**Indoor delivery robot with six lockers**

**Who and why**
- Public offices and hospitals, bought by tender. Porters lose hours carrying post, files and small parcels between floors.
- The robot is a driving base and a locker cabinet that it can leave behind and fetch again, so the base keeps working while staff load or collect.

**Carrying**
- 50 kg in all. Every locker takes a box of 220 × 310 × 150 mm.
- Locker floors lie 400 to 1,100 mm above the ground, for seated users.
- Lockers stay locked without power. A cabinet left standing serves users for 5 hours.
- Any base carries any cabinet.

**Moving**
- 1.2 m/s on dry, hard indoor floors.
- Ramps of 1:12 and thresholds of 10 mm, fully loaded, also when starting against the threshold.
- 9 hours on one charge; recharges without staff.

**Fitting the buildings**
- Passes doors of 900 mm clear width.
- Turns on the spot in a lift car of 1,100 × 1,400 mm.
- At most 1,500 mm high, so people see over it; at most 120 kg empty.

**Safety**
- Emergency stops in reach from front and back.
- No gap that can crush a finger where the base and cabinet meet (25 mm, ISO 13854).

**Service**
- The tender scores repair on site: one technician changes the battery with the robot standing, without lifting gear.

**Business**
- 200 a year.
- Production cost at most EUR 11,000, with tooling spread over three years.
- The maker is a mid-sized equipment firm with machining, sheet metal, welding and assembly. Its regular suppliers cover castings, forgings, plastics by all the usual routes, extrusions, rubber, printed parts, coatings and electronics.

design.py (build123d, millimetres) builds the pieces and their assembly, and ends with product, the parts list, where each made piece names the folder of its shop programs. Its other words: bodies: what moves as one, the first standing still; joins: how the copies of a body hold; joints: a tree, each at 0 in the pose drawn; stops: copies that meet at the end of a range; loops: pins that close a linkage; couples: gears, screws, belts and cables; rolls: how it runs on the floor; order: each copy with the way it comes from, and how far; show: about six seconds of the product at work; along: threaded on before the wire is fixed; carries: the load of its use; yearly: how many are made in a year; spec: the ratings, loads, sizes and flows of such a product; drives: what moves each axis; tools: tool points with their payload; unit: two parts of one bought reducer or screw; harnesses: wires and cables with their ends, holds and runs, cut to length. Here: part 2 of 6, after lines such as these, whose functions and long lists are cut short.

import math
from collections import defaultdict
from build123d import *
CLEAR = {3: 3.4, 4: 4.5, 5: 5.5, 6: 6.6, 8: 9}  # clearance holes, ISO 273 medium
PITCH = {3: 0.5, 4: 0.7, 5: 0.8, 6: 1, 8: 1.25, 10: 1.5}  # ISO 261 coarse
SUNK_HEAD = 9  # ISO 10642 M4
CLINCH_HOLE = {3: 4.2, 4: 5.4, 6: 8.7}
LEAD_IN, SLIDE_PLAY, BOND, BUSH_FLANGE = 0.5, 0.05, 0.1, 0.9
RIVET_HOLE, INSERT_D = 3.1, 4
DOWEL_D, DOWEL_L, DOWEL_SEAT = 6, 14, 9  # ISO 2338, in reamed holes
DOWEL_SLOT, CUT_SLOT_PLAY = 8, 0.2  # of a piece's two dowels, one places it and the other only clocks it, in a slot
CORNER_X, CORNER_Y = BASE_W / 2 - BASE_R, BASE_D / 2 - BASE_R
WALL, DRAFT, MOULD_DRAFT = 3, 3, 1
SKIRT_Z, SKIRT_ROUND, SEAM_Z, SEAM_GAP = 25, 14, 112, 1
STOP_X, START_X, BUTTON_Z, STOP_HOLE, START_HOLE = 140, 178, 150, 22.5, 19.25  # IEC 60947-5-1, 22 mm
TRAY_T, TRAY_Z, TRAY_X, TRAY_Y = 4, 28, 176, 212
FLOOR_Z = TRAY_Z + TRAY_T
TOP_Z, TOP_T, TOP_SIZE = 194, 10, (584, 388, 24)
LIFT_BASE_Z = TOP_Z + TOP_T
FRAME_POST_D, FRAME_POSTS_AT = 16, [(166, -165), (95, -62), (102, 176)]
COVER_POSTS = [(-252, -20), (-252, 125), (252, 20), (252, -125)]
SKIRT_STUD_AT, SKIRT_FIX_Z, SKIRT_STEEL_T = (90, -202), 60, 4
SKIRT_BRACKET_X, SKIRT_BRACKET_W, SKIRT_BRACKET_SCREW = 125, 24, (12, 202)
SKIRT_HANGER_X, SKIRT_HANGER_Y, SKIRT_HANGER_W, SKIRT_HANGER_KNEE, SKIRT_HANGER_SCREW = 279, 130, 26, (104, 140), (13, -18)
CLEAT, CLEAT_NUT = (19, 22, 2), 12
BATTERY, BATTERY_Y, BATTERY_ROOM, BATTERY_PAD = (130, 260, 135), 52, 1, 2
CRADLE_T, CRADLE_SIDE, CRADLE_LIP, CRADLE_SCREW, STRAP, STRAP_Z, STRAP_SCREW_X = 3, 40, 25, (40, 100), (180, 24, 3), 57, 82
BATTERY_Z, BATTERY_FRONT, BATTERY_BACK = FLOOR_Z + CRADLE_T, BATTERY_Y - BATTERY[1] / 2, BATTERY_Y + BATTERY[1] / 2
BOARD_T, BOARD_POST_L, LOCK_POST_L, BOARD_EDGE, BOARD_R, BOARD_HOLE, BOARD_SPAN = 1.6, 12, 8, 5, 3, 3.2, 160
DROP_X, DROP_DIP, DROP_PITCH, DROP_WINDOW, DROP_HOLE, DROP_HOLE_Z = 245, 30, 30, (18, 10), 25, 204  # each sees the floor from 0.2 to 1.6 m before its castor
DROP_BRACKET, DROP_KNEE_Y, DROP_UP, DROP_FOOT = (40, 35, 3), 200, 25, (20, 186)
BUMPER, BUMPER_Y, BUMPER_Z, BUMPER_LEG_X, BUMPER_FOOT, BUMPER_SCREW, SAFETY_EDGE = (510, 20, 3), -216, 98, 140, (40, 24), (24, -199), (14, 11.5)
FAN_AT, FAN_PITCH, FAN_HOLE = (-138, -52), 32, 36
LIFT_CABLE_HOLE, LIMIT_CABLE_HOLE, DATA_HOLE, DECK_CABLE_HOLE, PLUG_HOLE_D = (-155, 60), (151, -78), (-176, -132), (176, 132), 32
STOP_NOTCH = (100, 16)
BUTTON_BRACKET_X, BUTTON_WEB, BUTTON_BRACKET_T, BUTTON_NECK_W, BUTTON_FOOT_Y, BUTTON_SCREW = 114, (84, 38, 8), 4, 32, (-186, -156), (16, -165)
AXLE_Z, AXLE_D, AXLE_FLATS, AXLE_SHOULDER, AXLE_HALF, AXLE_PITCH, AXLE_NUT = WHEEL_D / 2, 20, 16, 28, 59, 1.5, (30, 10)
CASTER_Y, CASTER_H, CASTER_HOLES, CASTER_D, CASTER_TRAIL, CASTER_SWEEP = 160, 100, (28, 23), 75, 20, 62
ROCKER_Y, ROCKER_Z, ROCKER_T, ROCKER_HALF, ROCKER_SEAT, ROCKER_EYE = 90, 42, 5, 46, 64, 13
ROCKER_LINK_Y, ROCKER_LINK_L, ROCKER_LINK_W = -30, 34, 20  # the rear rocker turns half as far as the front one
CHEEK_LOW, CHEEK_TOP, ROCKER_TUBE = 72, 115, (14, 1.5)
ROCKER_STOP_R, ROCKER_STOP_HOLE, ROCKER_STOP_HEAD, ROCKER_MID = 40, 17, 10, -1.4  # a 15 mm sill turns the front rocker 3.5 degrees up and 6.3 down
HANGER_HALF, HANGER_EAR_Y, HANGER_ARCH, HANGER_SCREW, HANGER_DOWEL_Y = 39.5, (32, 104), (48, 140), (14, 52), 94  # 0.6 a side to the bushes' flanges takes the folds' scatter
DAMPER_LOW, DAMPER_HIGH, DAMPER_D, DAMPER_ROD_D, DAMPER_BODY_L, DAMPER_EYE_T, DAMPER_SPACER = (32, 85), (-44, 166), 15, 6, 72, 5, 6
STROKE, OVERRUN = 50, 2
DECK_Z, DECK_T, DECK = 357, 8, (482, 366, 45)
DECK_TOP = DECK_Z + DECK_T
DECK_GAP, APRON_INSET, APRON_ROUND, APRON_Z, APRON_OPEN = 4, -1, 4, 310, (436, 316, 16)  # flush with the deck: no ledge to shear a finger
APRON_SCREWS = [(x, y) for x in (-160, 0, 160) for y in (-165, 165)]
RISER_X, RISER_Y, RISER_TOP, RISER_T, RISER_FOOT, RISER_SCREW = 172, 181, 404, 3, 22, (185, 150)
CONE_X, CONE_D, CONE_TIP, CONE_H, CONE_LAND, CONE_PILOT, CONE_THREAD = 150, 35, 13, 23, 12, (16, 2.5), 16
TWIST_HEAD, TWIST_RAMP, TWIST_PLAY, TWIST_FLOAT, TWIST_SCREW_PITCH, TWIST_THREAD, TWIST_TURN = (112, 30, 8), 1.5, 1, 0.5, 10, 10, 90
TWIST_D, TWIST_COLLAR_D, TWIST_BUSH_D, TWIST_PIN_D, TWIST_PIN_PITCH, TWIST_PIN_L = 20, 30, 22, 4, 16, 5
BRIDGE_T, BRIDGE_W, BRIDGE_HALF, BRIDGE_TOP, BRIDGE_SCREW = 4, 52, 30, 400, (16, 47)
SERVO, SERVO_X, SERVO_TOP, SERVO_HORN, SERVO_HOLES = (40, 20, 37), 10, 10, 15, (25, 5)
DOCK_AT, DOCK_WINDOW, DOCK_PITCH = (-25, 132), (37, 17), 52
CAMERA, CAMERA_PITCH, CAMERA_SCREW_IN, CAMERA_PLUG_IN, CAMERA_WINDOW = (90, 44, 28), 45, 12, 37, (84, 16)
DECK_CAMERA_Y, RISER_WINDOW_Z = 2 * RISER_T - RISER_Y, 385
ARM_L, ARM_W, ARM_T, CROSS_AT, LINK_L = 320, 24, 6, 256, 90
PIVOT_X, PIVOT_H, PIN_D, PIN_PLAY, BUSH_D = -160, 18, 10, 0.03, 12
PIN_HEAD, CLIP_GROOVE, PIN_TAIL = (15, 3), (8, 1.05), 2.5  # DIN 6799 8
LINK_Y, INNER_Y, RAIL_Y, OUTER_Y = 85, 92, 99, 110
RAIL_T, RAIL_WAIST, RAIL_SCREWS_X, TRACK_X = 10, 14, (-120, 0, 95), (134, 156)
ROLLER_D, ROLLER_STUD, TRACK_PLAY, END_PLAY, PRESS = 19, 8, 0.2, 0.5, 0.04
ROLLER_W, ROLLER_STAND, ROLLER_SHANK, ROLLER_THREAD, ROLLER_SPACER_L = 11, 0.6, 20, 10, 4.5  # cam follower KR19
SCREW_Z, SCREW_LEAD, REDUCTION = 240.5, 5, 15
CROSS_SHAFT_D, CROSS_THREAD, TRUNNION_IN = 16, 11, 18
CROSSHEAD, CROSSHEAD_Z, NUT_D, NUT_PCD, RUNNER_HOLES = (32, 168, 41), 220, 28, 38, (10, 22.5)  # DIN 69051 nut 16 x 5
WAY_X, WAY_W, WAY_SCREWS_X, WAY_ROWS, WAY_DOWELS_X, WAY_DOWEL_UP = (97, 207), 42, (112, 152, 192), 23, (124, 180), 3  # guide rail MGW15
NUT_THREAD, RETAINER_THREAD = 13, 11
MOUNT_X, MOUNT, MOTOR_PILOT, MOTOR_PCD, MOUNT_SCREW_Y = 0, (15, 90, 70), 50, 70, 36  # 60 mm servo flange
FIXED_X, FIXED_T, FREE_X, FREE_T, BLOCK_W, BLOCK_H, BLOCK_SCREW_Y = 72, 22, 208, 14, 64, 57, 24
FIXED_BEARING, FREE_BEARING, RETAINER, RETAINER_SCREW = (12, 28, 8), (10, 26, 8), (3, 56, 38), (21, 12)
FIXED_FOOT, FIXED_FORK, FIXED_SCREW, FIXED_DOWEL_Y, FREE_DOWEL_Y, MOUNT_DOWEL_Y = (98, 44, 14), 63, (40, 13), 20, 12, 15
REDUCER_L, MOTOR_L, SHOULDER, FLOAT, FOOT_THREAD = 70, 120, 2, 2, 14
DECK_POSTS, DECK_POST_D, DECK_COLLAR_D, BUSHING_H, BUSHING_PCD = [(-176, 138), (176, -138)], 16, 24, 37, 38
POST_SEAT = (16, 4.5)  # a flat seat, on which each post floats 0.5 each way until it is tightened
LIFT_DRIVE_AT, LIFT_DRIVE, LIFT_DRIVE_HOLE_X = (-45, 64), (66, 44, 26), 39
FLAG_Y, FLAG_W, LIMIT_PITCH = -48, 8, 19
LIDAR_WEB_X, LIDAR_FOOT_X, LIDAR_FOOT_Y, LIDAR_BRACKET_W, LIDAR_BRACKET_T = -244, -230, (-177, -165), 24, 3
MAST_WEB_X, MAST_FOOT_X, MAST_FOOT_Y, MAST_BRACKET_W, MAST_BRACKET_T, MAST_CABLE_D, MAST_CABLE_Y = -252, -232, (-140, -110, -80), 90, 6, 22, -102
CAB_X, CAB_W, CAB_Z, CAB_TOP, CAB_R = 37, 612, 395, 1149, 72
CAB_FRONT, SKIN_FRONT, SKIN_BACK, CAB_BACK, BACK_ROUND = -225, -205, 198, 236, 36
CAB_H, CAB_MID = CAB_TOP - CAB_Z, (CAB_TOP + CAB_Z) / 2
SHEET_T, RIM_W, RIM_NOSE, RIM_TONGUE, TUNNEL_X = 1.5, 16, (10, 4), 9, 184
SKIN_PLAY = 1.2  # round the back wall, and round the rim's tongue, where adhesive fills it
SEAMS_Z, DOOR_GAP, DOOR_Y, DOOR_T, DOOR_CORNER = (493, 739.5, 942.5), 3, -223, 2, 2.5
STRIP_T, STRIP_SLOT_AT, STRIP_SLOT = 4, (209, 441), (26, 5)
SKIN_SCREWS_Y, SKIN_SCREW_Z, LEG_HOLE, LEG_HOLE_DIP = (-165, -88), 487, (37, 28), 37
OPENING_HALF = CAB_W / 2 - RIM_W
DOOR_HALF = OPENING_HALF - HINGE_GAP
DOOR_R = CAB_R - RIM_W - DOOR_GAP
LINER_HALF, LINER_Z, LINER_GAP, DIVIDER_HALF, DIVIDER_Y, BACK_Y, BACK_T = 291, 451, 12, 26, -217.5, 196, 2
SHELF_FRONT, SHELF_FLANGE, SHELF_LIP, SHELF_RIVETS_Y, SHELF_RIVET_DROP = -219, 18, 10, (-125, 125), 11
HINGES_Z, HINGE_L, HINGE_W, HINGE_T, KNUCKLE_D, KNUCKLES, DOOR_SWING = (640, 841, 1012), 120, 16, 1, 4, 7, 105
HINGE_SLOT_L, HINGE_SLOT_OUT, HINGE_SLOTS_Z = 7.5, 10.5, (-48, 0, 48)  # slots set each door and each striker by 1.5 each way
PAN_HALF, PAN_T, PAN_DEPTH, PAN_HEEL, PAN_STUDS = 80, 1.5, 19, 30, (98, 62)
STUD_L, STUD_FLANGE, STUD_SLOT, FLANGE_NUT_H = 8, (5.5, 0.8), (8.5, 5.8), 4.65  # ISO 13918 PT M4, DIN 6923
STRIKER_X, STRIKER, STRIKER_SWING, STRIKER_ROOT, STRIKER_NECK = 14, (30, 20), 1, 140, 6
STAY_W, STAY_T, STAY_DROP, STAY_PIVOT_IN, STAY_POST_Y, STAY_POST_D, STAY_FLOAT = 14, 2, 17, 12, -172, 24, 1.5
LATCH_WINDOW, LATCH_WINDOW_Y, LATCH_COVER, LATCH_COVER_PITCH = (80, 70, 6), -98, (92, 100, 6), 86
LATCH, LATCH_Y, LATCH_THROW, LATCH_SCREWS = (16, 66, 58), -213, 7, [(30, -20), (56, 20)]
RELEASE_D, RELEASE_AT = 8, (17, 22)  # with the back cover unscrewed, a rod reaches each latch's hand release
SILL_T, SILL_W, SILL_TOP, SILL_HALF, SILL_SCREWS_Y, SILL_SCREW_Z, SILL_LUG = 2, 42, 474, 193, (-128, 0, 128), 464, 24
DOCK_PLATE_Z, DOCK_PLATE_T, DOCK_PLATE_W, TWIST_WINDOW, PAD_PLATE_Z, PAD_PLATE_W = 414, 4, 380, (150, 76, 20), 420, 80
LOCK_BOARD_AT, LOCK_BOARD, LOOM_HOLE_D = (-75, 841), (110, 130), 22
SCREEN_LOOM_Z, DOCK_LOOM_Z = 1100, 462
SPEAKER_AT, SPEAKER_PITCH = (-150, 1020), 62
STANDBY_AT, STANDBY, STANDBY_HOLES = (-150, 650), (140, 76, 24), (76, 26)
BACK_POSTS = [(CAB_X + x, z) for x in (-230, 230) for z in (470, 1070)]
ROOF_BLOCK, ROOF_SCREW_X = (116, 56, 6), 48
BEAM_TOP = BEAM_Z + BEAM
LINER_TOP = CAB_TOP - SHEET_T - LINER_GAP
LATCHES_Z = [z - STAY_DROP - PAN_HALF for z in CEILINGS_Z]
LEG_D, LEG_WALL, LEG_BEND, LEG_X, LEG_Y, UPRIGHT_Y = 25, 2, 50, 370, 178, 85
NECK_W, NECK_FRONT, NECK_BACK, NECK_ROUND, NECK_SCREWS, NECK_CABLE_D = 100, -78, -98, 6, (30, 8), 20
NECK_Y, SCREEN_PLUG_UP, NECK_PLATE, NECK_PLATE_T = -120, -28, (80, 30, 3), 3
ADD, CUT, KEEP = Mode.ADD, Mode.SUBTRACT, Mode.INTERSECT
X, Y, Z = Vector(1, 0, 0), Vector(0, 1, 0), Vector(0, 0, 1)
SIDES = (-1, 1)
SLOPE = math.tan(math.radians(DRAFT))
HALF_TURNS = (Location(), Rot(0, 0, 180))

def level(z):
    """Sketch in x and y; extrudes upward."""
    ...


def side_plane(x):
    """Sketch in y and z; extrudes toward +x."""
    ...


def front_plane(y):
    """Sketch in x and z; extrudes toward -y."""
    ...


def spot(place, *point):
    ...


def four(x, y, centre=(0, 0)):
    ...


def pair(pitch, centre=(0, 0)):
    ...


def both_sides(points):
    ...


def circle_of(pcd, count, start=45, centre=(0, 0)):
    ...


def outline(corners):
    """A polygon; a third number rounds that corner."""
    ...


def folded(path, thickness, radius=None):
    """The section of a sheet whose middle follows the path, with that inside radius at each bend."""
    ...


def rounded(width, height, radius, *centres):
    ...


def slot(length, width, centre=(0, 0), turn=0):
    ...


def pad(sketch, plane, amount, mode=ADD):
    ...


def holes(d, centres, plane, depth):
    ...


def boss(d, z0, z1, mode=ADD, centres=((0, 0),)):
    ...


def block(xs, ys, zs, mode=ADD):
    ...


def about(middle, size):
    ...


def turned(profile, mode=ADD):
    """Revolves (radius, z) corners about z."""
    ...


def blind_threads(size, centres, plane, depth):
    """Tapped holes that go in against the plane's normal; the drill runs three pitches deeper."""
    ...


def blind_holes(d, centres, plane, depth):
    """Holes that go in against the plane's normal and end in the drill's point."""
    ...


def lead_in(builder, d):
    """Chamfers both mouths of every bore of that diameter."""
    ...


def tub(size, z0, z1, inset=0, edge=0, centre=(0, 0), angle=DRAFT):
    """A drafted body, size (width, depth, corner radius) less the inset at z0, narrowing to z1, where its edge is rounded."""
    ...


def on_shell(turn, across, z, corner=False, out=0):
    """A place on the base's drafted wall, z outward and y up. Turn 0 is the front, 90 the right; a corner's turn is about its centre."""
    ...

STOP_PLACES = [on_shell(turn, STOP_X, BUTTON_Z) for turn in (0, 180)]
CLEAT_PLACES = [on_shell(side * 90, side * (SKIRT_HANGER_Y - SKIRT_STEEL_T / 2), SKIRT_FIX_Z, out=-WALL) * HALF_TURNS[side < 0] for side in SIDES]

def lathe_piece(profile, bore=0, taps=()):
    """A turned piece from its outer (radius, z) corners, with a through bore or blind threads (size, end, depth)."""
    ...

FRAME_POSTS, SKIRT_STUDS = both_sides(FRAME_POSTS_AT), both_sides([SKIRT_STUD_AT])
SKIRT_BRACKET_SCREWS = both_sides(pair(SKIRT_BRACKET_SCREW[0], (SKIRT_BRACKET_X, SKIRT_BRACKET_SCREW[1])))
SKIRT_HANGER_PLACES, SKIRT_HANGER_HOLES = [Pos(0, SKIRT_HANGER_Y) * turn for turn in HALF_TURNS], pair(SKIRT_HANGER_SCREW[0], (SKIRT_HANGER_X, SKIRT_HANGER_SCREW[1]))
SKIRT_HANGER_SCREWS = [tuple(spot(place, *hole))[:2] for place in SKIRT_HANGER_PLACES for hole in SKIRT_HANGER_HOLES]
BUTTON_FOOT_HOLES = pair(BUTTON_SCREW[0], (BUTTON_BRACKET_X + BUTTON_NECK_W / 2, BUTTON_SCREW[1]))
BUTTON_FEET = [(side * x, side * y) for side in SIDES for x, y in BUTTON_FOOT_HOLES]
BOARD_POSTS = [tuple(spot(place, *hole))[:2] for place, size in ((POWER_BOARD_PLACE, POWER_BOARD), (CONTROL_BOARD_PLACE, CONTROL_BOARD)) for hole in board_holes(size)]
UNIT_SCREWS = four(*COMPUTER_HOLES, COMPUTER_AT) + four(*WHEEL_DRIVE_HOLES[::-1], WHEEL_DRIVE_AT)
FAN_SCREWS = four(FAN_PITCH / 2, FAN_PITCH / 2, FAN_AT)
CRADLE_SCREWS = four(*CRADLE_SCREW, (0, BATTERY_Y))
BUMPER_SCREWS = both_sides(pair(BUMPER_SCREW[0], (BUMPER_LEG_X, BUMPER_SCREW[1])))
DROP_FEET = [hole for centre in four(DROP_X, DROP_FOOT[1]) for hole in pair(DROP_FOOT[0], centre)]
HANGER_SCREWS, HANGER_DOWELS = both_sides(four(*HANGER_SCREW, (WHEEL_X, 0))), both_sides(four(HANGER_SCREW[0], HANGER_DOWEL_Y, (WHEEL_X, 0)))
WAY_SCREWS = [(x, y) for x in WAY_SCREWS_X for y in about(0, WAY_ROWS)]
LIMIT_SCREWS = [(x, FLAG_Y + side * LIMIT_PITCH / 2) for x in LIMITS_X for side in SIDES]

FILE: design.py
RAIL_SCREWS = [(x, side * (RAIL_Y + RAIL_T / 2)) for x in RAIL_SCREWS_X for side in SIDES]
MOUNT_SCREWS = [(MOUNT_X + MOUNT[0] / 2, side * MOUNT_SCREW_Y) for side in SIDES]
FREE_SCREWS = [(FREE_X + FREE_T / 2, side * BLOCK_SCREW_Y) for side in SIDES]
FIXED_SCREWS = four(*FIXED_SCREW[::-1], (FIXED_X + FIXED_FOOT[1] / 2, 0))
# Dowels line up motor mount and bearing blocks and take the screw's thrust; the guide rail is pushed against two more
LINE_DOWELS = [(x, side * y) for x, y in ((MOUNT_X + MOUNT[0] / 2, MOUNT_DOWEL_Y), (FIXED_X + FIXED_T / 2, FIXED_DOWEL_Y), (FREE_X + FREE_T / 2, FREE_DOWEL_Y)) for side in SIDES]
WAY_DOWELS = [(x, (WAY_W + DOWEL_D) / 2) for x in WAY_DOWELS_X]
BUSHING_SCREWS = [hole for centre in DECK_POSTS for hole in circle_of(BUSHING_PCD, 4, centre=centre)]
LIDAR_FEET = [(side * LIDAR_FOOT_X, side * y) for side in SIDES for y in LIDAR_FOOT_Y]
TOP_THREADS = {3: LIMIT_SCREWS, 5: BUTTON_FEET, 6: [(MAST_FOOT_X, y) for y in MAST_FOOT_Y],
               4: COVER_POSTS + BUSHING_SCREWS + LIDAR_FEET + DROP_FEET + WAY_SCREWS + SKIRT_HANGER_SCREWS + pair(2 * LIFT_DRIVE_HOLE_X, LIFT_DRIVE_AT)}


def make_tray():
    t, floor = TRAY_T, level(TRAY_Z)
    with BuildPart() as part:
        pad(rounded(2 * TRAY_X, 2 * TRAY_Y, 6), floor, t)
        holes(CLEAR[8], FRAME_POSTS, floor, t)
        holes(CLINCH_HOLE[3], BOARD_POSTS, floor, t)
        holes(5, SKIRT_STUDS, floor, t)
        holes(4, SKIRT_BRACKET_SCREWS + UNIT_SCREWS + CRADLE_SCREWS + BUMPER_SCREWS, floor, t)
        holes(3, FAN_SCREWS, floor, t)
        holes(FAN_HOLE, [FAN_AT], floor, t)
    return part.part


def make_top_plate():
    t, plane = TOP_T, level(TOP_Z)
    with BuildPart() as part:
        pad(rounded(*TOP_SIZE), plane, t)
        pad(rounded(STOP_NOTCH[0], 2 * STOP_NOTCH[1], 8, *[(side * (STOP_X + START_X) / 2, -side * TOP_SIZE[1] / 2) for side in SIDES]), plane, t, CUT)
        holes(CLEAR[8], FRAME_POSTS + FIXED_SCREWS, plane, t)
        holes(CLEAR[6], RAIL_SCREWS + MOUNT_SCREWS + FREE_SCREWS + HANGER_SCREWS, plane, t)
        holes(DOWEL_D, LINE_DOWELS + WAY_DOWELS + HANGER_DOWELS, plane, t)
        for size, centres in TOP_THREADS.items():
            holes(size, centres, plane, t)
        holes(DECK_POST_D + 2, DECK_POSTS, plane, t)
        holes(PLUG_HOLE_D, [DATA_HOLE, DECK_CABLE_HOLE], plane, t)
        holes(LOOM_HOLE_D, [LIFT_CABLE_HOLE, LIMIT_CABLE_HOLE], plane, t)
    return part.part


def bar(d, length, edge=LEAD_IN):
    return [(d / 2 - edge, 0), (d / 2, edge), (d / 2, length - edge), (d / 2 - edge, length)]


FRAME_POST = bar(FRAME_POST_D, TOP_Z - FLOOR_Z)
POST_TAPS = ((8, -1, 16), (8, 1, 16))


def make_frame_post():
    return lathe_piece(FRAME_POST, taps=POST_TAPS)


CRADLE_FRONT = BATTERY_FRONT - BATTERY_PAD


def make_battery_cradle():
    """The pack slides in from behind, between the sides and under the lip."""
    t, floor = CRADLE_T, FLOOR_Z + CRADLE_T / 2
    wall, front, lip = BATTERY[0] / 2 + BATTERY_ROOM + t / 2, CRADLE_FRONT - t / 2, BATTERY_Z + BATTERY[2] + BATTERY_ROOM + t / 2
    top, back, ear = FLOOR_Z + CRADLE_SIDE, BATTERY_BACK - 3 * t, BATTERY_BACK - t / 2
    with BuildPart() as part:
        pad(folded([(-wall, top), (-wall, floor), (wall, floor), (wall, top)], t), front_plane(back), back - BATTERY_FRONT - 3 * t)
        pad(folded([(front + CRADLE_LIP, lip), (front, lip), (front, floor), (BATTERY_Y, floor)], t), side_plane(3 * t - wall), 2 * (wall - 3 * t))
        for side in SIDES:
            pad(folded([(side * wall, back), (side * wall, ear), (side * STRAP[0] / 2, ear)], t), level(top), 2 * (STRAP_Z - top))
        holes(CLINCH_HOLE[4], pair(2 * STRAP_SCREW_X, (0, STRAP_Z)), front_plane(BATTERY_BACK), t)
        with Locations(*[(x, y, BATTERY_Z) for x, y in CRADLE_SCREWS]):
            CounterSinkHole(CLEAR[4] / 2, SUNK_HEAD / 2, t, 90)
    return part.part


def make_battery_strap():
    with BuildPart() as part:
        pad(rounded(*STRAP[:2], 4), level(0), STRAP[2])
        holes(CLEAR[4], pair(2 * STRAP_SCREW_X), level(0), STRAP[2])
    return part.part


def make_battery_pad():
    """Foam, drawn at its free thickness; the strap squeezes it to BATTERY_PAD."""
    with BuildPart() as part:
        pad(rounded(20, BATTERY[2] - 35, 3), level(0), BATTERY_PAD + 1)
    return part.part


def make_bumper_bar():
    """It backs the safety edge, which the skirt's free front wall presses when it meets something."""
    (length, height, t), (width, depth) = BUMPER, BUMPER_FOOT
    with BuildPart() as part:
        pad(rounded(length, height, 4, (0, BUMPER_Z)), front_plane(BUMPER_Y + t), t)
        for side in SIDES:
            pad(folded([(BUMPER_Y + depth, FLOOR_Z + t / 2), (BUMPER_Y + t / 2, FLOOR_Z + t / 2), (BUMPER_Y + t / 2, BUMPER_Z)], t), side_plane(side * BUMPER_LEG_X - width / 2), width)
        holes(CLEAR[4], BUMPER_SCREWS, level(FLOOR_Z), t)
    return part.part


DROP_KNEE = Pos(0, -DROP_KNEE_Y, TOP_Z - DROP_BRACKET[2] / 2) * Rot(DROP_DIP - 90, 0, 0)
DROP_SEAT = DROP_KNEE * Pos(0, -DROP_UP, DROP_BRACKET[2] / 2)


def make_drop_bracket():
    width, length, t = DROP_BRACKET
    knee, tip = DROP_KNEE.position, spot(DROP_KNEE, 0, -length)
    with BuildPart() as part:
        pad(folded([(7 - DROP_FOOT[1], knee.Z), (knee.Y, knee.Z), (tip.Y, tip.Z)], t), side_plane(-width / 2), width)
        holes(CLEAR[4], pair(DROP_FOOT[0], (0, -DROP_FOOT[1])), level(TOP_Z), -t)
        pad(rounded(*DROP_WINDOW, 3), Plane(DROP_SEAT), -t, CUT)
        holes(3, pair(DROP_PITCH), Plane(DROP_SEAT), -t)
    return part.part


BUTTON_WALL = STOP_PLACES[0] * Pos(0, 0, -WALL)


def make_button_bracket():
    """The buttons' nuts clamp it behind the wall; its foot leads a blow on the stop button into the top plate."""
    t, (width, height, _), foot = BUTTON_BRACKET_T, BUTTON_WEB, LIFT_BASE_Z + BUTTON_BRACKET_T / 2
    path = [tuple(spot(BUTTON_WALL, 0, rise, -t / 2))[1:] for rise in (0, height / 2 + 1.5 * t)] + [(y, foot) for y in BUTTON_FOOT_Y]
    with BuildPart() as part:
        pad(folded(path, t), side_plane(BUTTON_BRACKET_X), BUTTON_NECK_W)
        pad(rounded(*BUTTON_WEB, (BUTTON_BRACKET_X + width / 2 - STOP_X, 0)), Plane(BUTTON_WALL), -t)
        holes(STOP_HOLE, [(0, 0)], Plane(BUTTON_WALL), -t)
        holes(START_HOLE, [(START_X - STOP_X, 0)], Plane(BUTTON_WALL), -t)
        for centre in BUTTON_FOOT_HOLES:
            pad(slot(CLEAR[5] + 3, CLEAR[5], centre, 90), level(LIFT_BASE_Z), t, CUT)
    return part.part


SKIRT_BRACKET_FACE = on_shell(180, 0, SKIRT_FIX_Z, out=-WALL)


def make_skirt_bracket():
    t, (pitch, y) = SKIRT_STEEL_T, SKIRT_BRACKET_SCREW
    tip, floor = spot(SKIRT_BRACKET_FACE, 0, 9, -t / 2), FLOOR_Z + t / 2
    with BuildPart() as part:
        pad(folded([(y - 8, floor), (tip.Y - (tip.Z - floor) * SLOPE, floor), (tip.Y, tip.Z)], t, 1.5 * t), side_plane(-SKIRT_BRACKET_W / 2), SKIRT_BRACKET_W)
        holes(CLEAR[4], pair(pitch, (0, y)), level(FLOOR_Z), t)
        holes(4, [(0, 0)], Plane(SKIRT_BRACKET_FACE), -t)
    return part.part


def make_skirt_hanger():
    """It reaches round the rear rocker to the cleat on the skirt's side wall."""
    t, (inner, outer), (low, high) = SKIRT_STEEL_T, about(SKIRT_HANGER_X, SKIRT_HANGER_W), SKIRT_HANGER_KNEE
    x, _, z = spot(CLEAT_PLACES[1], 0, 0, -CLEAT_NUT)
    top, left, right = TOP_Z - 3 * t, x - 11, x + 7
    with BuildPart() as part:
        pad(folded([(SKIRT_HANGER_SCREW[1] - 8, TOP_Z - t / 2), (0, TOP_Z - t / 2), (0, top)], t), side_plane(inner), SKIRT_HANGER_W)
        pad(outline([(inner, top), (inner, high, 10), (left, low, 10), (left, z - 9, 5), (right, z - 9, 5), (right, low + 6, 10), (outer, high, 10), (outer, top)]), front_plane(t / 2), t)
        holes(CLEAR[4], SKIRT_HANGER_HOLES, level(TOP_Z), -t)
        holes(CLEAR[5], [(x, z)], front_plane(t / 2), t)
    return part.part


def make_skirt_cleat():
    """Its foot is bonded to the side wall and runs on behind the seam, where it lines up the rear skirt."""
    reach, height, t = CLEAT
    with BuildPart() as part:
        pad(folded([(CORNER_Y - SKIRT_HANGER_Y, -t / 2), (-t / 2, -t / 2), (-t / 2, -reach)], t), front_plane(height / 2), height)
        holes(CLINCH_HOLE[4], [(0, -CLEAT_NUT)], side_plane(0), -t)
    return part.part


LINK_PINS_Z = (ROCKER_Z + ROCKER_LINK_L, ROCKER_Z)
CHEEK_Z, EYE_LOW = CASTER_H - ROCKER_T, ROCKER_Z - ROCKER_EYE


def rocker(arm, link):
    """A channel that straddles a castor at +y; its cheeks run down to the pivot and on into the arm's corners."""
    t, wall, (near, far) = ROCKER_T, ROCKER_HALF - ROCKER_T / 2, about(CASTER_Y, ROCKER_SEAT)
    cheek = outline([(far, CHEEK_Z), (far, CHEEK_LOW, 8), (near, CHEEK_LOW, 10), (ROCKER_Y + 10, EYE_LOW, 12), *arm])
    with BuildPart() as part:
        pad(folded([(-wall, CHEEK_Z - t), (-wall, CASTER_H + t / 2), (wall, CASTER_H + t / 2), (wall, CHEEK_Z - t)], t), front_plane(far), far - near)
        for side in SIDES:
            pad(cheek, side_plane(side * ROCKER_HALF), -side * t)
        holes(BUSH_D, [(ROCKER_Y, ROCKER_Z), link], side_plane(-ROCKER_HALF), 2 * ROCKER_HALF)
        holes(CLINCH_HOLE[6], four(*CASTER_HOLES, (0, CASTER_Y)), level(CASTER_H), t)
    return part.part


def make_front_rocker():
    """Its dropouts take the axle by the flats, its tail the damper; a screw head in a wide hole ends its swing both ways."""
    tip, tail, relief, mid = LINK_PINS_Z[0] - ROCKER_EYE, -DAMPER_LOW[0] - ROCKER_EYE, CASTER_Y - ROCKER_SEAT / 2 - 8, math.radians(ROCKER_MID)
    width, plane = AXLE_FLATS + 0.2, side_plane(-ROCKER_HALF)
    arm = [(ROCKER_Y - 10, EYE_LOW, 12), (46, tip, 15), (-20, tip, 10), (tail, AXLE_Z - 10, 10), (tail, AXLE_Z + 12, 10), (-20, CHEEK_TOP, 20), (relief - 20, CHEEK_TOP, 20), (relief, CHEEK_Z, 8)]
    with BuildSketch() as dropout:
        with Locations((0, AXLE_Z)):
            Circle(AXLE_D / 2)
            Rectangle(width, 2 * AXLE_D, mode=KEEP)
            Rectangle(width, AXLE_Z - tip, align=(Align.CENTER, Align.MAX))
    with BuildPart() as part:
        add(rocker(arm, (-ROCKER_LINK_Y, LINK_PINS_Z[0])))
        pad(dropout.sketch, plane, 2 * ROCKER_HALF, CUT)
        holes(ROCKER_STOP_HOLE, [(ROCKER_Y + ROCKER_STOP_R * math.sin(mid), ROCKER_Z + ROCKER_STOP_R * math.cos(mid))], plane, 2 * ROCKER_HALF)
        holes(6, [(-DAMPER_LOW[0], DAMPER_LOW[1])], plane, 2 * ROCKER_HALF)
    return part.part


def make_rear_rocker():
    """Its arms pass under the axle."""
    end, high = ROCKER_LINK_Y - ROCKER_EYE, ROCKER_Z + ROCKER_EYE
    return rocker([(end, EYE_LOW, 12), (end, high, 12), (62, high, 20), (ROCKER_Y + 15, CHEEK_Z, 20)], (ROCKER_LINK_Y, LINK_PINS_Z[1]))


def make_rocker_hanger():
    """An angle on each side of the wheel; its legs straddle axle and link and carry the pivots."""
    t, wall, (near, far), (arch, crown), plane = ROCKER_T, HANGER_HALF - ROCKER_T / 2, HANGER_EAR_Y, HANGER_ARCH, side_plane(HANGER_HALF)
    half = [(far, TOP_Z - 3 * t), (far, EYE_LOW, 12), (ROCKER_Y - ROCKER_EYE, EYE_LOW, 12), (arch, CHEEK_LOW, 20), (arch, crown, 30)]
    with BuildPart() as part:
        for y in (far, -near):
            pad(folded([(1, TOP_Z - t / 2), (wall, TOP_Z - t / 2), (wall, TOP_Z - 3 * t)], t), front_plane(y), far - near)
        pad(outline(half + [(-c[0], *c[1:]) for c in half[::-1]]), plane, -t)
        holes(PIN_D, pair(2 * ROCKER_Y, (0, ROCKER_Z)), plane, -t)
        holes(6, both_sides([(ROCKER_Y, ROCKER_Z + ROCKER_STOP_R), DAMPER_HIGH]), plane, -t)
        holes(CLINCH_HOLE[6], [(HANGER_SCREW[0], side * HANGER_SCREW[1]) for side in SIDES], level(TOP_Z), -t)
        holes(DOWEL_D, [(HANGER_SCREW[0], HANGER_DOWEL_Y)], level(TOP_Z), -t)
        pad(slot(DOWEL_SLOT, DOWEL_D + CUT_SLOT_PLAY, (HANGER_SCREW[0], -HANGER_DOWEL_Y), 90), level(TOP_Z), -t, CUT)
    return part.part


def make_rocker_link():
    with BuildPart() as part:
        pad(slot(ROCKER_LINK_L + ROCKER_LINK_W, ROCKER_LINK_W), level(0), ROCKER_T)
        holes(PIN_D, pair(ROCKER_LINK_L), level(0), ROCKER_T)
    return part.part


def sleeve(outside, bore, length):
    with BuildPart() as part:
        boss(outside, 0, length)
        boss(bore, 0, length, CUT)
    return part.part


# ---------------------------------------------------------------- scissor lift

def rail_track():
    return slot(TRACK_X[1] - TRACK_X[0] + ROLLER_D + TRACK_PLAY, ROLLER_D + TRACK_PLAY, (sum(TRACK_X) / 2, PIVOT_H + TRACK_PLAY / 2))


def make_lift_rail():
    """Pivot eye and roller track in one bar; it stands on y = 0."""
    x0, x1, top = PIVOT_X - PIVOT_H, TRACK_X[1] + PIVOT_H, 2 * PIVOT_H
    eye, track = PIVOT_X + PIVOT_H, TRACK_X[0] - PIVOT_H
    with BuildPart() as part:
        pad(outline([(x0, 0), (x1, 0), (x1, top, 8), (track, top, 8), (track - 8, RAIL_WAIST, 8), (eye + 8, RAIL_WAIST, 8), (eye, top, 8), (x0, top, 8)]), level(-RAIL_T / 2), RAIL_T)
        holes(PIN_D, [(PIVOT_X, PIVOT_H)], level(-RAIL_T / 2), RAIL_T)
        pad(rail_track(), level(-RAIL_T / 2), RAIL_T, CUT)
        holes(6, [(x, 0) for x in RAIL_SCREWS_X], front_plane(0), -RAIL_WAIST)
    return part.part


def make_scissor_arm():
    plane = level(-ARM_T / 2)
    with BuildPart() as part:
        pad(slot(ARM_L + ARM_W, ARM_W, (ARM_L / 2, 0)), plane, ARM_T)
        holes(BUSH_D, [(0, 0), (ARM_L / 2, 0)], plane, ARM_T)
        holes(ROLLER_STUD, [(CROSS_AT, 0), (ARM_L, 0)], plane, ARM_T)
    return part.part


def make_push_rod():
    plane = level(-ARM_T / 2)
    with BuildPart() as part:
        pad(slot(LINK_L + ARM_W, ARM_W, (LINK_L / 2, 0)), plane, ARM_T)
        holes(BUSH_D, [(0, 0), (LINK_L, 0)], plane, ARM_T)
    return part.part


def clip_end(z, r=(PIN_D - PIN_PLAY) / 2, groove=CLIP_GROOVE):
    """A pin's end from z on: the groove for its clip and a chamfered tail."""
    root, width = groove[0] / 2, groove[1]
    end = z + width + PIN_TAIL
    return [(r, z), (root, z), (root, z + width), (r, z + width), (r, end - LEAD_IN), (r - LEAD_IN, end)]


def headed_pin(grip, d=PIN_D, head=PIN_HEAD, groove=CLIP_GROOVE):
    r, rim, high = (d - PIN_PLAY) / 2, head[0] / 2, head[1]
    return [(rim - LEAD_IN, -high), (rim, LEAD_IN - high), (rim, 0), (r, 0), *clip_end(grip, r, groove)]


PIVOT_GRIP = RAIL_Y + RAIL_T - INNER_Y + END_PLAY
CENTRE_GRIP = OUTER_Y + ARM_T - INNER_Y + END_PLAY
CROSS_HALF = INNER_Y + ARM_T + CROSS_THREAD
TRUNNION_GRIP = LINK_Y + ARM_T + END_PLAY - CROSSHEAD[1] / 2
ROCKER_GRIP = ROCKER_HALF - HANGER_HALF + ROCKER_T + END_PLAY
PIVOT_PIN, CENTRE_PIN, ROCKER_PIN = headed_pin(PIVOT_GRIP), headed_pin(CENTRE_GRIP), headed_pin(ROCKER_GRIP)
SHAFT_END = clip_end(ROCKER_HALF + END_PLAY, (PIN_D - SLIDE_PLAY) / 2)
ROCKER_SHAFT, ROCKER_SPACER_L = [(r, -z) for r, z in SHAFT_END[::-1]] + SHAFT_END, 2 * (HANGER_HALF - ROCKER_T) - 0.2
CROSS_END = [(CROSS_SHAFT_D / 2, CROSSHEAD[1] / 2), ((PIN_D - PIN_PLAY) / 2, CROSSHEAD[1] / 2), ((PIN_D - PIN_PLAY) / 2, INNER_Y), (4, INNER_Y), (4, CROSS_HALF - 1), (3, CROSS_HALF)]
CROSS_SHAFT = [(r, -z) for r, z in CROSS_END[::-1]] + CROSS_END
TRUNNION_R = (PIN_D + PRESS) / 2
TRUNNION = [(TRUNNION_R - LEAD_IN, -TRUNNION_IN), (TRUNNION_R, 1.5 - TRUNNION_IN), (TRUNNION_R, -1), ((PIN_D - PIN_PLAY) / 2, 0), *clip_end(TRUNNION_GRIP)]
CENTRE_SPACER, ROLLER_SPACER = bar(18, RAIL_T, 0.3), bar(15, ROLLER_SPACER_L, 0.3)


def make_pivot_pin():
    return lathe_piece(PIVOT_PIN)


def make_rocker_pin():
    return lathe_piece(ROCKER_PIN)


def make_rocker_shaft():
    return lathe_piece(ROCKER_SHAFT)


def make_rocker_spacer():
    """It makes both hangers share a side load."""
    d, wall = ROCKER_TUBE
    return sleeve(d, d - 2 * wall, ROCKER_SPACER_L)


def make_centre_pin():
    return lathe_piece(CENTRE_PIN)


def make_centre_spacer():
    return lathe_piece(CENTRE_SPACER, PIN_D + 0.2)


def make_roller_spacer():
    return lathe_piece(ROLLER_SPACER, ROLLER_STUD + 0.2)


def make_cross_shaft():
    return lathe_piece(CROSS_SHAFT)


def make_trunnion():
    return lathe_piece(TRUNNION)


FLAG_SCREWS_Y = (FLAG_Y - 11, FLAG_Y - 20)


def make_crosshead():
    """Its z runs along the ball screw, its x from the robot's front to its back."""
    thick, length, height = CROSSHEAD
    with BuildPart() as part:
        Box(length, height, thick)
        boss(NUT_D, -thick / 2, thick / 2, CUT)
        lead_in(part, NUT_D)
        holes(5 - PITCH[5], circle_of(NUT_PCD, 4), level(thick / 2), -thick)
        holes(5, circle_of(NUT_PCD, 4), level(thick / 2), -NUT_THREAD)
        holes(CLEAR[4], four(*RUNNER_HOLES[::-1]), front_plane(height / 2), height)
        for side in SIDES:
            end = Plane((side * length / 2, 0, 0), z_dir=(side, 0, 0)).location
            revolve(end * (Plane.XZ * outline([(0, 0), (0, -TRUNNION_IN - 5), (PIN_D / 2, -TRUNNION_IN - 2), (PIN_D / 2, 0)])), Axis.X, mode=CUT)
        blind_threads(3, [(y, 0) for y in FLAG_SCREWS_Y], front_plane(-height / 2), 7)
    return part.part


def make_limit_flag():
    with BuildPart() as part:
        pad(folded([(FLAG_SCREWS_Y[1] - 6, -0.5), (FLAG_Y, -0.5), (FLAG_Y, -10)], 1), side_plane(-FLAG_W / 2), FLAG_W)
        holes(CLEAR[3], [(0, y) for y in FLAG_SCREWS_Y], level(0), -1)
    return part.part


AXIS_H = SCREW_Z - LIFT_BASE_Z


def pedestal(width, height):
    return outline([(-width / 2, -AXIS_H), (width / 2, -AXIS_H), (width / 2, height - AXIS_H, 6), (-width / 2, height - AXIS_H, 6)])

def dowel_seats(half, along):
    """A reamed hole and a milled slot in a pedestal's foot."""
    foot = front_plane(-AXIS_H)
    blind_holes(DOWEL_D, [(half, along)], foot, DOWEL_SEAT)
    pad(slot(DOWEL_SLOT, DOWEL_D, (-half, along)), foot, -DOWEL_SEAT, CUT)


def make_motor_mount():
    thick, width, height = MOUNT
    with BuildPart() as part:
        pad(pedestal(width, height), level(0), thick)
        boss(MOTOR_PILOT, 0, thick, CUT)
        lead_in(part, MOTOR_PILOT)
        holes(CLEAR[5], circle_of(MOTOR_PCD, 4), level(0), thick)
        blind_threads(6, pair(2 * MOUNT_SCREW_Y, (0, thick / 2)), front_plane(-AXIS_H), FOOT_THREAD)
        dowel_seats(MOUNT_DOWEL_Y, thick / 2)
    return part.part


def bearing_block(shape, thick, seat_d, seat_depth):
    with BuildPart() as part:
        pad(shape, level(0), thick)
        turned([(0, 0), (seat_d / 2 + LEAD_IN, 0), (seat_d / 2, LEAD_IN), (seat_d / 2, seat_depth), (seat_d / 2 - SHOULDER, seat_depth), (seat_d / 2 - SHOULDER, thick), (0, thick)], CUT)
    return part.part


def footed_pedestal():
    half = [(FIXED_FOOT[0] / 2, -AXIS_H), (FIXED_FOOT[0] / 2, FIXED_FOOT[2] - AXIS_H), (RETAINER[1] / 2, FIXED_FOOT[2] - AXIS_H, 11), (RETAINER[1] / 2, BLOCK_H - AXIS_H, 6)]
    return outline(half + [(-c[0], *c[1:]) for c in half[::-1]])


def make_fixed_block():
    """Two toes reach along the guide, so that the screw's pull can't tilt it."""
    width, length, height = FIXED_FOOT
    with BuildPart() as part:
        add(bearing_block(footed_pedestal(), length, FIXED_BEARING[1], 2 * FIXED_BEARING[2]))
        block(about(0, FIXED_FORK), about(0, width), (FIXED_T, length), CUT)
        holes(8, four(*FIXED_SCREW, (0, length / 2)), front_plane(-AXIS_H), -2 * height)
        dowel_seats(FIXED_DOWEL_Y, FIXED_T / 2)
        holes(4 - PITCH[4], four(*RETAINER_SCREW), level(0), FIXED_T)
        holes(4, four(*RETAINER_SCREW), level(0), RETAINER_THREAD)
        block(about(0, width), (height - AXIS_H, 0), (FIXED_T, length), CUT)
    return part.part


def make_free_block():
    """The outer ring of a 6000 bearing slides in its H7 seat and stays clear of the shoulder."""
    with BuildPart() as part:
        add(bearing_block(pedestal(BLOCK_W, BLOCK_H), FREE_T, FREE_BEARING[1], FREE_BEARING[2] + FLOAT))
        blind_threads(6, pair(2 * BLOCK_SCREW_Y, (0, FREE_T / 2)), front_plane(-AXIS_H), FOOT_THREAD)
        dowel_seats(FREE_DOWEL_Y, FREE_T / 2)
    return part.part


def make_bearing_retainer():
    thick, width, height = RETAINER
    with BuildPart() as part:
        pad(rounded(width, height, 5), level(0), thick)
        boss(FIXED_BEARING[1] - 2 * SHOULDER, 0, thick, CUT)
        holes(CLEAR[4], four(*RETAINER_SCREW), level(0), thick)
    return part.part


DECK_POST_Z = TOP_Z - OVERRUN
COLLAR_AT = LIFT_BASE_Z + BUSHING_H + STROKE + OVERRUN - DECK_POST_Z
POST_R, COLLAR_R, POST_L = (DECK_POST_D - PIN_PLAY) / 2, DECK_COLLAR_D / 2, DECK_Z - DECK_POST_Z
DECK_POST = [(POST_R - 1, 0), (POST_R, 1), (POST_R, COLLAR_AT), (COLLAR_R, COLLAR_AT), (COLLAR_R, POST_L - LEAD_IN), (COLLAR_R - LEAD_IN, POST_L)]


def make_deck_post():
    return lathe_piece(DECK_POST, taps=POST_TAPS)


# ---------------------------------------------------------------- deck

DECK_CAMERA_PLUG = (0, DECK_CAMERA_Y + CAMERA_PLUG_IN)
SERVO_SCREWS, SERVO_CABLE_HOLE = four(*SERVO_HOLES, (SERVO_X, 0)), (DOCK_AT[0] + DOCK_PITCH, DOCK_AT[1])


def make_deck():
    plane = level(0)
    with BuildPart() as part:
        pad(rounded(*DECK), plane, DECK_T)
        holes(CLEAR[6], RAIL_SCREWS, plane, DECK_T)
        with Locations(*[(x, y, DECK_T) for x, y in DECK_POSTS]):
            CounterBoreHole(CLEAR[8] / 2, POST_SEAT[0] / 2, POST_SEAT[1])
        holes(4, APRON_SCREWS, plane, DECK_T)
        holes(5, four(*RISER_SCREW), plane, DECK_T)
        holes(LOOM_HOLE_D, [DECK_CAMERA_PLUG, DOCK_AT, SERVO_CABLE_HOLE], plane, DECK_T)
        pad(rounded(SERVO[0] + 1, SERVO[1] + 1, 2, (SERVO_X, 0)), plane, DECK_T, CUT)
        holes(3, SERVO_SCREWS, plane, DECK_T)
        holes(6, four(*BRIDGE_SCREW), plane, DECK_T)
    return part.part


def apron_body(inset=0, past=0):
    return tub(DECK, APRON_Z - past, DECK_Z - inset, APRON_INSET + inset - past * SLOPE, APRON_ROUND - inset)


def make_deck_apron():
    with BuildPart() as part:
        add(apron_body())
        add(apron_body(WALL, 1), mode=CUT)
        pad(rounded(*APRON_OPEN), level(DECK_Z), -WALL, CUT)
        holes(CLEAR[4], APRON_SCREWS, level(DECK_Z), -WALL)
    return part.part


def make_deck_riser():
    t, top = RISER_T, level(RISER_TOP)
    wall, face, roof = RISER_X - t / 2, RISER_Y - t / 2, RISER_TOP - t / 2
    flat_x, flat_y = (size - 2 * t - 1 for size in (RISER_X, RISER_Y))
    half = [(wall, roof), (wall, DECK_TOP + t / 2), (RISER_X + RISER_FOOT, DECK_TOP + t / 2)]
    with BuildPart() as part:
        pad(folded([(-x, z) for x, z in half[::-1]] + half, t), front_plane(flat_y), 2 * flat_y)
        pad(folded([(-face, DECK_TOP + 1), (-face, roof), (face, roof), (face, DECK_TOP + 1)], t), side_plane(-flat_x), 2 * flat_x)
        holes(CLEAR[5], four(*RISER_SCREW), level(DECK_TOP), t)
        pad(slot(*CAMERA_WINDOW, (0, RISER_WINDOW_Z)), front_plane(-RISER_Y), -t, CUT)
        holes(CONE_PILOT[0], pair(2 * CONE_X), top, -t)
        holes(TWIST_BUSH_D + 2, [(0, 0)], top, -t)
        holes(CLEAR[3], pair(CAMERA_PITCH, (0, DECK_CAMERA_Y + CAMERA_SCREW_IN)), top, -t)
        pad(rounded(*DOCK_WINDOW, 2, DOCK_AT), top, -t, CUT)
        holes(CLINCH_HOLE[3], pair(DOCK_PITCH, DOCK_AT), top, -t)
    return part.part


PILOT_R = (CONE_PILOT[0] - PIN_PLAY) / 2
CONE = [(PILOT_R - LEAD_IN, -CONE_PILOT[1]), (PILOT_R, LEAD_IN - CONE_PILOT[1]), (PILOT_R, 0), (CONE_D / 2, 0), (CONE_D / 2, CONE_LAND), (CONE_TIP / 2, CONE_H)]


def make_locating_cone():
    return lathe_piece(CONE, taps=[(8, -1, CONE_THREAD)])


# The twist lock's head rises through the dock plate's window and turns across it
TWIST_Z, TWIST_HEAD_Z = DECK_TOP + SERVO_HORN, DOCK_PLATE_Z + DOCK_PLATE_T + TWIST_PLAY
TWIST_R, TWIST_L, TWIST_COLLAR = (TWIST_D - PIN_PLAY) / 2, TWIST_HEAD_Z - TWIST_Z, BRIDGE_TOP - BRIDGE_T - BUSH_FLANGE - TWIST_FLOAT - TWIST_Z
TWIST_SHAFT = [(TWIST_COLLAR_D / 2 - LEAD_IN, 0), (TWIST_COLLAR_D / 2, LEAD_IN), (TWIST_COLLAR_D / 2, TWIST_COLLAR), (TWIST_R, TWIST_COLLAR), (TWIST_R, TWIST_L - LEAD_IN), (TWIST_R - LEAD_IN, TWIST_L)]


def make_twist_shaft():
    with BuildPart() as part:
        add(lathe_piece(TWIST_SHAFT))
        blind_threads(4, pair(TWIST_SCREW_PITCH), level(TWIST_L), TWIST_THREAD)
        blind_holes(TWIST_PIN_D + 0.1, pair(TWIST_PIN_PITCH), Plane((0, 0, 0), X, -Z), TWIST_PIN_L + 1)
    return part.part


def make_twist_head():
    """The ramp round its underside lifts it, with its floating shaft, onto a dock plate that lies high."""
    with BuildPart() as part:
        pad(slot(*TWIST_HEAD[:2]), level(0), TWIST_HEAD[2])
        chamfer(part.edges().group_by(Axis.Z)[0], TWIST_RAMP)
        with Locations(*[(x, y, TWIST_HEAD[2]) for x, y in pair(TWIST_SCREW_PITCH)]):
            CounterSinkHole(CLEAR[4] / 2, SUNK_HEAD / 2, counter_sink_angle=90)
    return part.part


def make_twist_bridge():
    t, wall = BRIDGE_T, BRIDGE_HALF - BRIDGE_T / 2
    half = [(wall, BRIDGE_TOP - t / 2), (wall, DECK_TOP + t / 2), (BRIDGE_SCREW[1] + 9, DECK_TOP + t / 2)]
    with BuildPart() as part:
        pad(folded([(-y, z) for y, z in half[::-1]] + half, t), side_plane(-BRIDGE_W / 2), BRIDGE_W)
        holes(CLEAR[6], four(*BRIDGE_SCREW), level(DECK_TOP), t)
        holes(TWIST_BUSH_D, [(0, 0)], level(BRIDGE_TOP), -t)
    return part.part


# ---------------------------------------------------------------- cabinet skin and doors

CAB = (CAB_W, CAB_H, CAB_R)


def cabinet_path(inset):
    """Round the cabinet's front view at that inset, from the left side of the tunnel over the roof to its right side."""
    left, right, low, high = CAB_X - CAB_W / 2 + inset, CAB_X + CAB_W / 2 - inset, CAB_Z + inset, CAB_TOP - inset
    return [(-TUNNEL_X, low), (left, low), (left, high), (right, high), (right, low), (TUNNEL_X, low)]


def make_cabinet_skin():
    with BuildPart() as part:
        pad(folded(cabinet_path(SHEET_T / 2), SHEET_T, CAB_R - SHEET_T), front_plane(SKIN_BACK), SKIN_BACK - SKIN_FRONT)
        for turn in HALF_TURNS:
            side = Pos(CAB_X, 0, 0) * turn
            corner = Plane(side * Pos(CAB_W / 2 - CAB_R, 0, CAB_Z + CAB_R) * Rot(0, 90 + LEG_HOLE_DIP, 0))
            for y in (LEG_Y, UPRIGHT_Y):
                loft([corner.offset(h) * slot(LEG_HOLE[0] * h / (CAB_R - 3), LEG_HOLE[1], (0, -y)) for h in (CAB_R - 10, CAB_R + 1)], mode=CUT)
            holes(CLEAR[5], [(y, SKIN_SCREW_Z) for y in SKIN_SCREWS_Y], Plane(side * side_plane(CAB_W / 2).location), -SHEET_T)
        holes(CLEAR[5], four(*NECK_SCREWS, (CAB_X, NECK_Y)), level(CAB_TOP), -SHEET_T)
        holes(NECK_CABLE_D, [(CAB_X, NECK_Y)], level(CAB_TOP), -SHEET_T)
    return part.part


def rim_section():
    """x points into the door opening, y backward. The tongue lies between skin and liner."""
    half, depth = RIM_W / 2, SKIN_FRONT - CAB_FRONT
    outer, inner = SHEET_T + SKIN_PLAY - half, SHEET_T + LINER_GAP - SKIN_PLAY - half
    return outline([(-half, -depth, RIM_NOSE[0]), (half, -depth, RIM_NOSE[1]), (half, 0), (inner, 0), (inner, RIM_TONGUE - 1), (inner - 1, RIM_TONGUE), (outer + 1, RIM_TONGUE), (outer, RIM_TONGUE - 1), (outer, 0), (-half, 0)])


HINGE_X, HINGE_Y = OPENING_HALF - KNUCKLE_D / 2, DOOR_Y + DOOR_T + HINGE_T - KNUCKLE_D / 2
JAMBS = {side: Plane((CAB_X + side * OPENING_HALF, HINGE_Y + HINGE_SLOT_OUT, 0), x_dir=Z, z_dir=X * -side) for side in SIDES}
JAMB_SCREWS = [(z + rise, 0) for z in HINGES_Z for rise in HINGE_SLOTS_Z]


def make_front_rim():
    path = [(x, SKIN_FRONT, z) for x, z in cabinet_path(RIM_W / 2)]
    with BuildPart() as part:
        with BuildLine() as line:
            FilletPolyline(*path, radius=CAB_R - RIM_W / 2)
        sweep(Plane(path[0], x_dir=Z, z_dir=-X) * rim_section(), line.wire())
        for jamb in JAMBS.values():
            blind_threads(4, JAMB_SCREWS, jamb, STUD_L)
    return part.part


def door(row):
    """The right door's leaf, from the cabinet's middle, at its height; the left one is the same leaf turned over."""
    low, high = SEAMS_Z[row] + DOOR_GAP / 2, SEAMS_Z[row + 1] - DOOR_GAP / 2 if row < 2 else CAB_TOP - RIM_W - DOOR_GAP
    corners = [(DOOR_GAP / 2, low, DOOR_CORNER), (DOOR_HALF, low, DOOR_CORNER), (DOOR_HALF, high, DOOR_R if row == 2 else DOOR_CORNER), (DOOR_GAP / 2, high, DOOR_CORNER)]
    with BuildPart() as part:
        pad(outline(corners), front_plane(DOOR_T / 2), DOOR_T)
    return part.part


def make_bottom_door():
    return door(0)


def make_middle_door():
    return door(1)


def make_top_door():
    return door(2)


def make_grey_strip():
    low, high = CAB_Z + RIM_W + 1, SEAMS_Z[0] - DOOR_GAP / 2
    half, radius = CAB_W / 2 - RIM_W - 1, CAB_R - RIM_W - 1
    with BuildPart() as part:
        pad(outline([(-half, low, radius), (half, low, radius), (half, high), (-half, high)]), front_plane(STRIP_T), STRIP_T)
        pad(slot(*STRIP_SLOT, STRIP_SLOT_AT), front_plane(STRIP_T), STRIP_T, CUT)
    return part.part


def back_body(inset=0, past=0):
    return tub(CAB, -past, CAB_BACK - SKIN_BACK - inset, inset - past * SLOPE, BACK_ROUND - inset)


def on_back(x, z):
    """A point of the cabinet's back, as the back cover and the back wall see it."""
    return CAB_X - x, z - CAB_MID


SOUND_HOLES = [on_back(*p) for p in [SPEAKER_AT, *circle_of(20, 6, 0, SPEAKER_AT), *circle_of(40, 12, 0, SPEAKER_AT)]]


def make_back_cover():
    with BuildPart() as part:
        add(back_body(past=-SEAM_GAP / 2))
        add(back_body(WALL, 1), mode=CUT)
        holes(CLEAR[4], [on_back(*p) for p in BACK_POSTS] + SOUND_HOLES, level(CAB_BACK - SKIN_BACK), -WALL)
    return part.part


# ---------------------------------------------------------------- inside the cabinet

SHELF_W, SHELF_X = LINER_HALF - DIVIDER_HALF, (LINER_HALF + DIVIDER_HALF) / 2
SHELF_RIVETS = [(y, z - SHELF_RIVET_DROP) for y in SHELF_RIVETS_Y for z in SEAMS_Z]
BACK_RIVETS = [(CAB_X + side * SHELF_X + x, z - SHELF_RIVET_DROP) for side in SIDES for x in (-SHELF_W / 4, SHELF_W / 4) for z in SEAMS_Z]
LATCH_COVER_SCREWS = [(LATCH_WINDOW_Y, height) for z in LATCHES_Z for height in about(z, LATCH_COVER_PITCH)]
RELEASE_HOLES = [(CAB_X + side * RELEASE_AT[0], z + side * RELEASE_AT[1]) for z in LATCHES_Z for side in SIDES]
LOCK_BOARD_POSTS = four(LOCK_BOARD[0] / 2 - BOARD_EDGE, LOCK_BOARD[1] / 2 - BOARD_EDGE, LOCK_BOARD_AT)
STANDBY_SCREWS = four(*STANDBY_HOLES, STANDBY_AT)
LOOM_HOLES = [(CAB_X, LOCK_BOARD_AT[1]), (CAB_X, SCREEN_LOOM_Z), (DOCK_AT[0], DOCK_LOOM_Z)]
LEAF_BACK = DOOR_Y + DOOR_T - HINGE_Y
PAN_START = DIVIDER_HALF + 8 - HINGE_X
PAN_FIXINGS = four(*PAN_STUDS, ((PAN_START - PAN_HEEL) / 2, 0))
STAY_PIVOT, STAY_PIN = Vector(SHELF_X - HINGE_X, LEAF_BACK + STAY_PIVOT_IN), Vector(SHELF_X - HINGE_X, STAY_POST_Y - HINGE_Y)
STAY_REACH = (STAY_PIVOT.rotate(Axis.Z, DOOR_SWING) - STAY_PIN).length
STAY_POST_L = STAY_DROP - STAY_T - STAY_FLOAT
STAY_POST = bar(STAY_POST_D, STAY_POST_L)


def make_liner():
    t, wall = SHEET_T, LINER_HALF + SHEET_T / 2
    with BuildPart() as part:
        pad(folded([(-wall, LINER_Z), (-wall, LINER_TOP - t / 2), (wall, LINER_TOP - t / 2), (wall, LINER_Z)], t, CAB_R - 2 * t - LINER_GAP), front_plane(BACK_Y), BACK_Y - SKIN_FRONT)
        for d, centres in ((RIVET_HOLE, SHELF_RIVETS), (CLINCH_HOLE[4], [(y, SILL_SCREW_Z) for y in SILL_SCREWS_Y])):
            holes(d, centres, side_plane(-CAB_W / 2), CAB_W)
        block(about(0, CAB_W), (SKIN_FRONT, SKIN_FRONT + RIM_TONGUE + 1), (LINER_Z, CAB_Z + CAB_R), CUT)
        holes(CLEAR[4], pair(2 * ROOF_SCREW_X, (0, NECK_Y)), level(LINER_TOP), -t)
        holes(NECK_CABLE_D, [(0, NECK_Y)], level(LINER_TOP), -t)
        holes(4, pair(2 * SHELF_X, (0, STAY_POST_Y)), level(LINER_TOP), -t)
    return part.part


def make_roof_block():
    with BuildPart() as part:
        pad(rounded(*ROOF_BLOCK), level(0), LINER_GAP)
        holes(5, four(*NECK_SCREWS), level(0), LINER_GAP)
        holes(4, pair(2 * ROOF_SCREW_X), level(0), LINER_GAP)
        boss(NECK_CABLE_D, 0, LINER_GAP, CUT)
    return part.part


def make_neck_plate():
    with BuildPart() as part:
        pad(rounded(*NECK_PLATE), level(0), NECK_PLATE_T)
        holes(CLEAR[5], four(*NECK_SCREWS), level(0), NECK_PLATE_T)
        boss(NECK_CABLE_D, 0, NECK_PLATE_T, CUT)
    return part.part


def latch_screws(side):
    return [(LATCH_Y + y, z + side * up) for z in LATCHES_Z for y, up in LATCH_SCREWS]


def divider(side):
    t, wall = SHEET_T, side * (DIVIDER_HALF - SHEET_T / 2)
    with BuildPart() as part:
        pad(folded([(side * 0.25, DIVIDER_Y + t / 2), (wall, DIVIDER_Y + t / 2), (wall, BACK_Y)], t), level(BEAM_TOP), CAB_TOP - RIM_W - 0.5 - BEAM_TOP)
        holes(RIVET_HOLE, SHELF_RIVETS, side_plane(0), side * DIVIDER_HALF)
        holes(CLEAR[4], latch_screws(side), side_plane(0), side * DIVIDER_HALF)
        pad(rounded(8, STRIKER[1] + 6, 1, *[(side * STRIKER_X, z) for z in LATCHES_Z]), front_plane(DIVIDER_Y), -t, CUT)
        if side > 0:  # both latches of a row come out through one window
            pad(rounded(*LATCH_WINDOW, *[(LATCH_WINDOW_Y, z) for z in LATCHES_Z]), side_plane(DIVIDER_HALF), -t, CUT)
            holes(CLINCH_HOLE[4], LATCH_COVER_SCREWS, side_plane(DIVIDER_HALF), -t)
    return part.part


def make_right_divider():
    return divider(1)


def make_left_divider():
    return divider(-1)


def make_latch_cover():
    with BuildPart() as part:
        pad(rounded(*LATCH_COVER), level(0), SHEET_T)
        holes(CLEAR[4], [(0, y) for y in about(0, LATCH_COVER_PITCH)], level(0), SHEET_T)
    return part.part


def make_shelf():
    t, half = SHEET_T, SHELF_W / 2
    front, back, sides_from = SHELF_FRONT + t / 2, BACK_Y - t / 2, SKIN_FRONT + 2 * t
    with BuildPart() as part:
        pad(folded([(t / 2 - half, -SHELF_FLANGE), (t / 2 - half, 0), (half - t / 2, 0), (half - t / 2, -SHELF_FLANGE)], t), front_plane(BACK_Y - 8), BACK_Y - 8 - sides_from)
        pad(folded([(front, -SHELF_LIP), (front, 0), (back, 0), (back, -SHELF_FLANGE)], t), side_plane(3 * t - half), SHELF_W - 6 * t)
        holes(4, [(0, STAY_POST_Y)], level(-t / 2), t)
        holes(RIVET_HOLE, [(y, -SHELF_RIVET_DROP) for y in SHELF_RIVETS_Y], side_plane(-half), SHELF_W)
        holes(RIVET_HOLE, pair(SHELF_W / 2, (0, -SHELF_RIVET_DROP)), front_plane(BACK_Y), t)
    return part.part
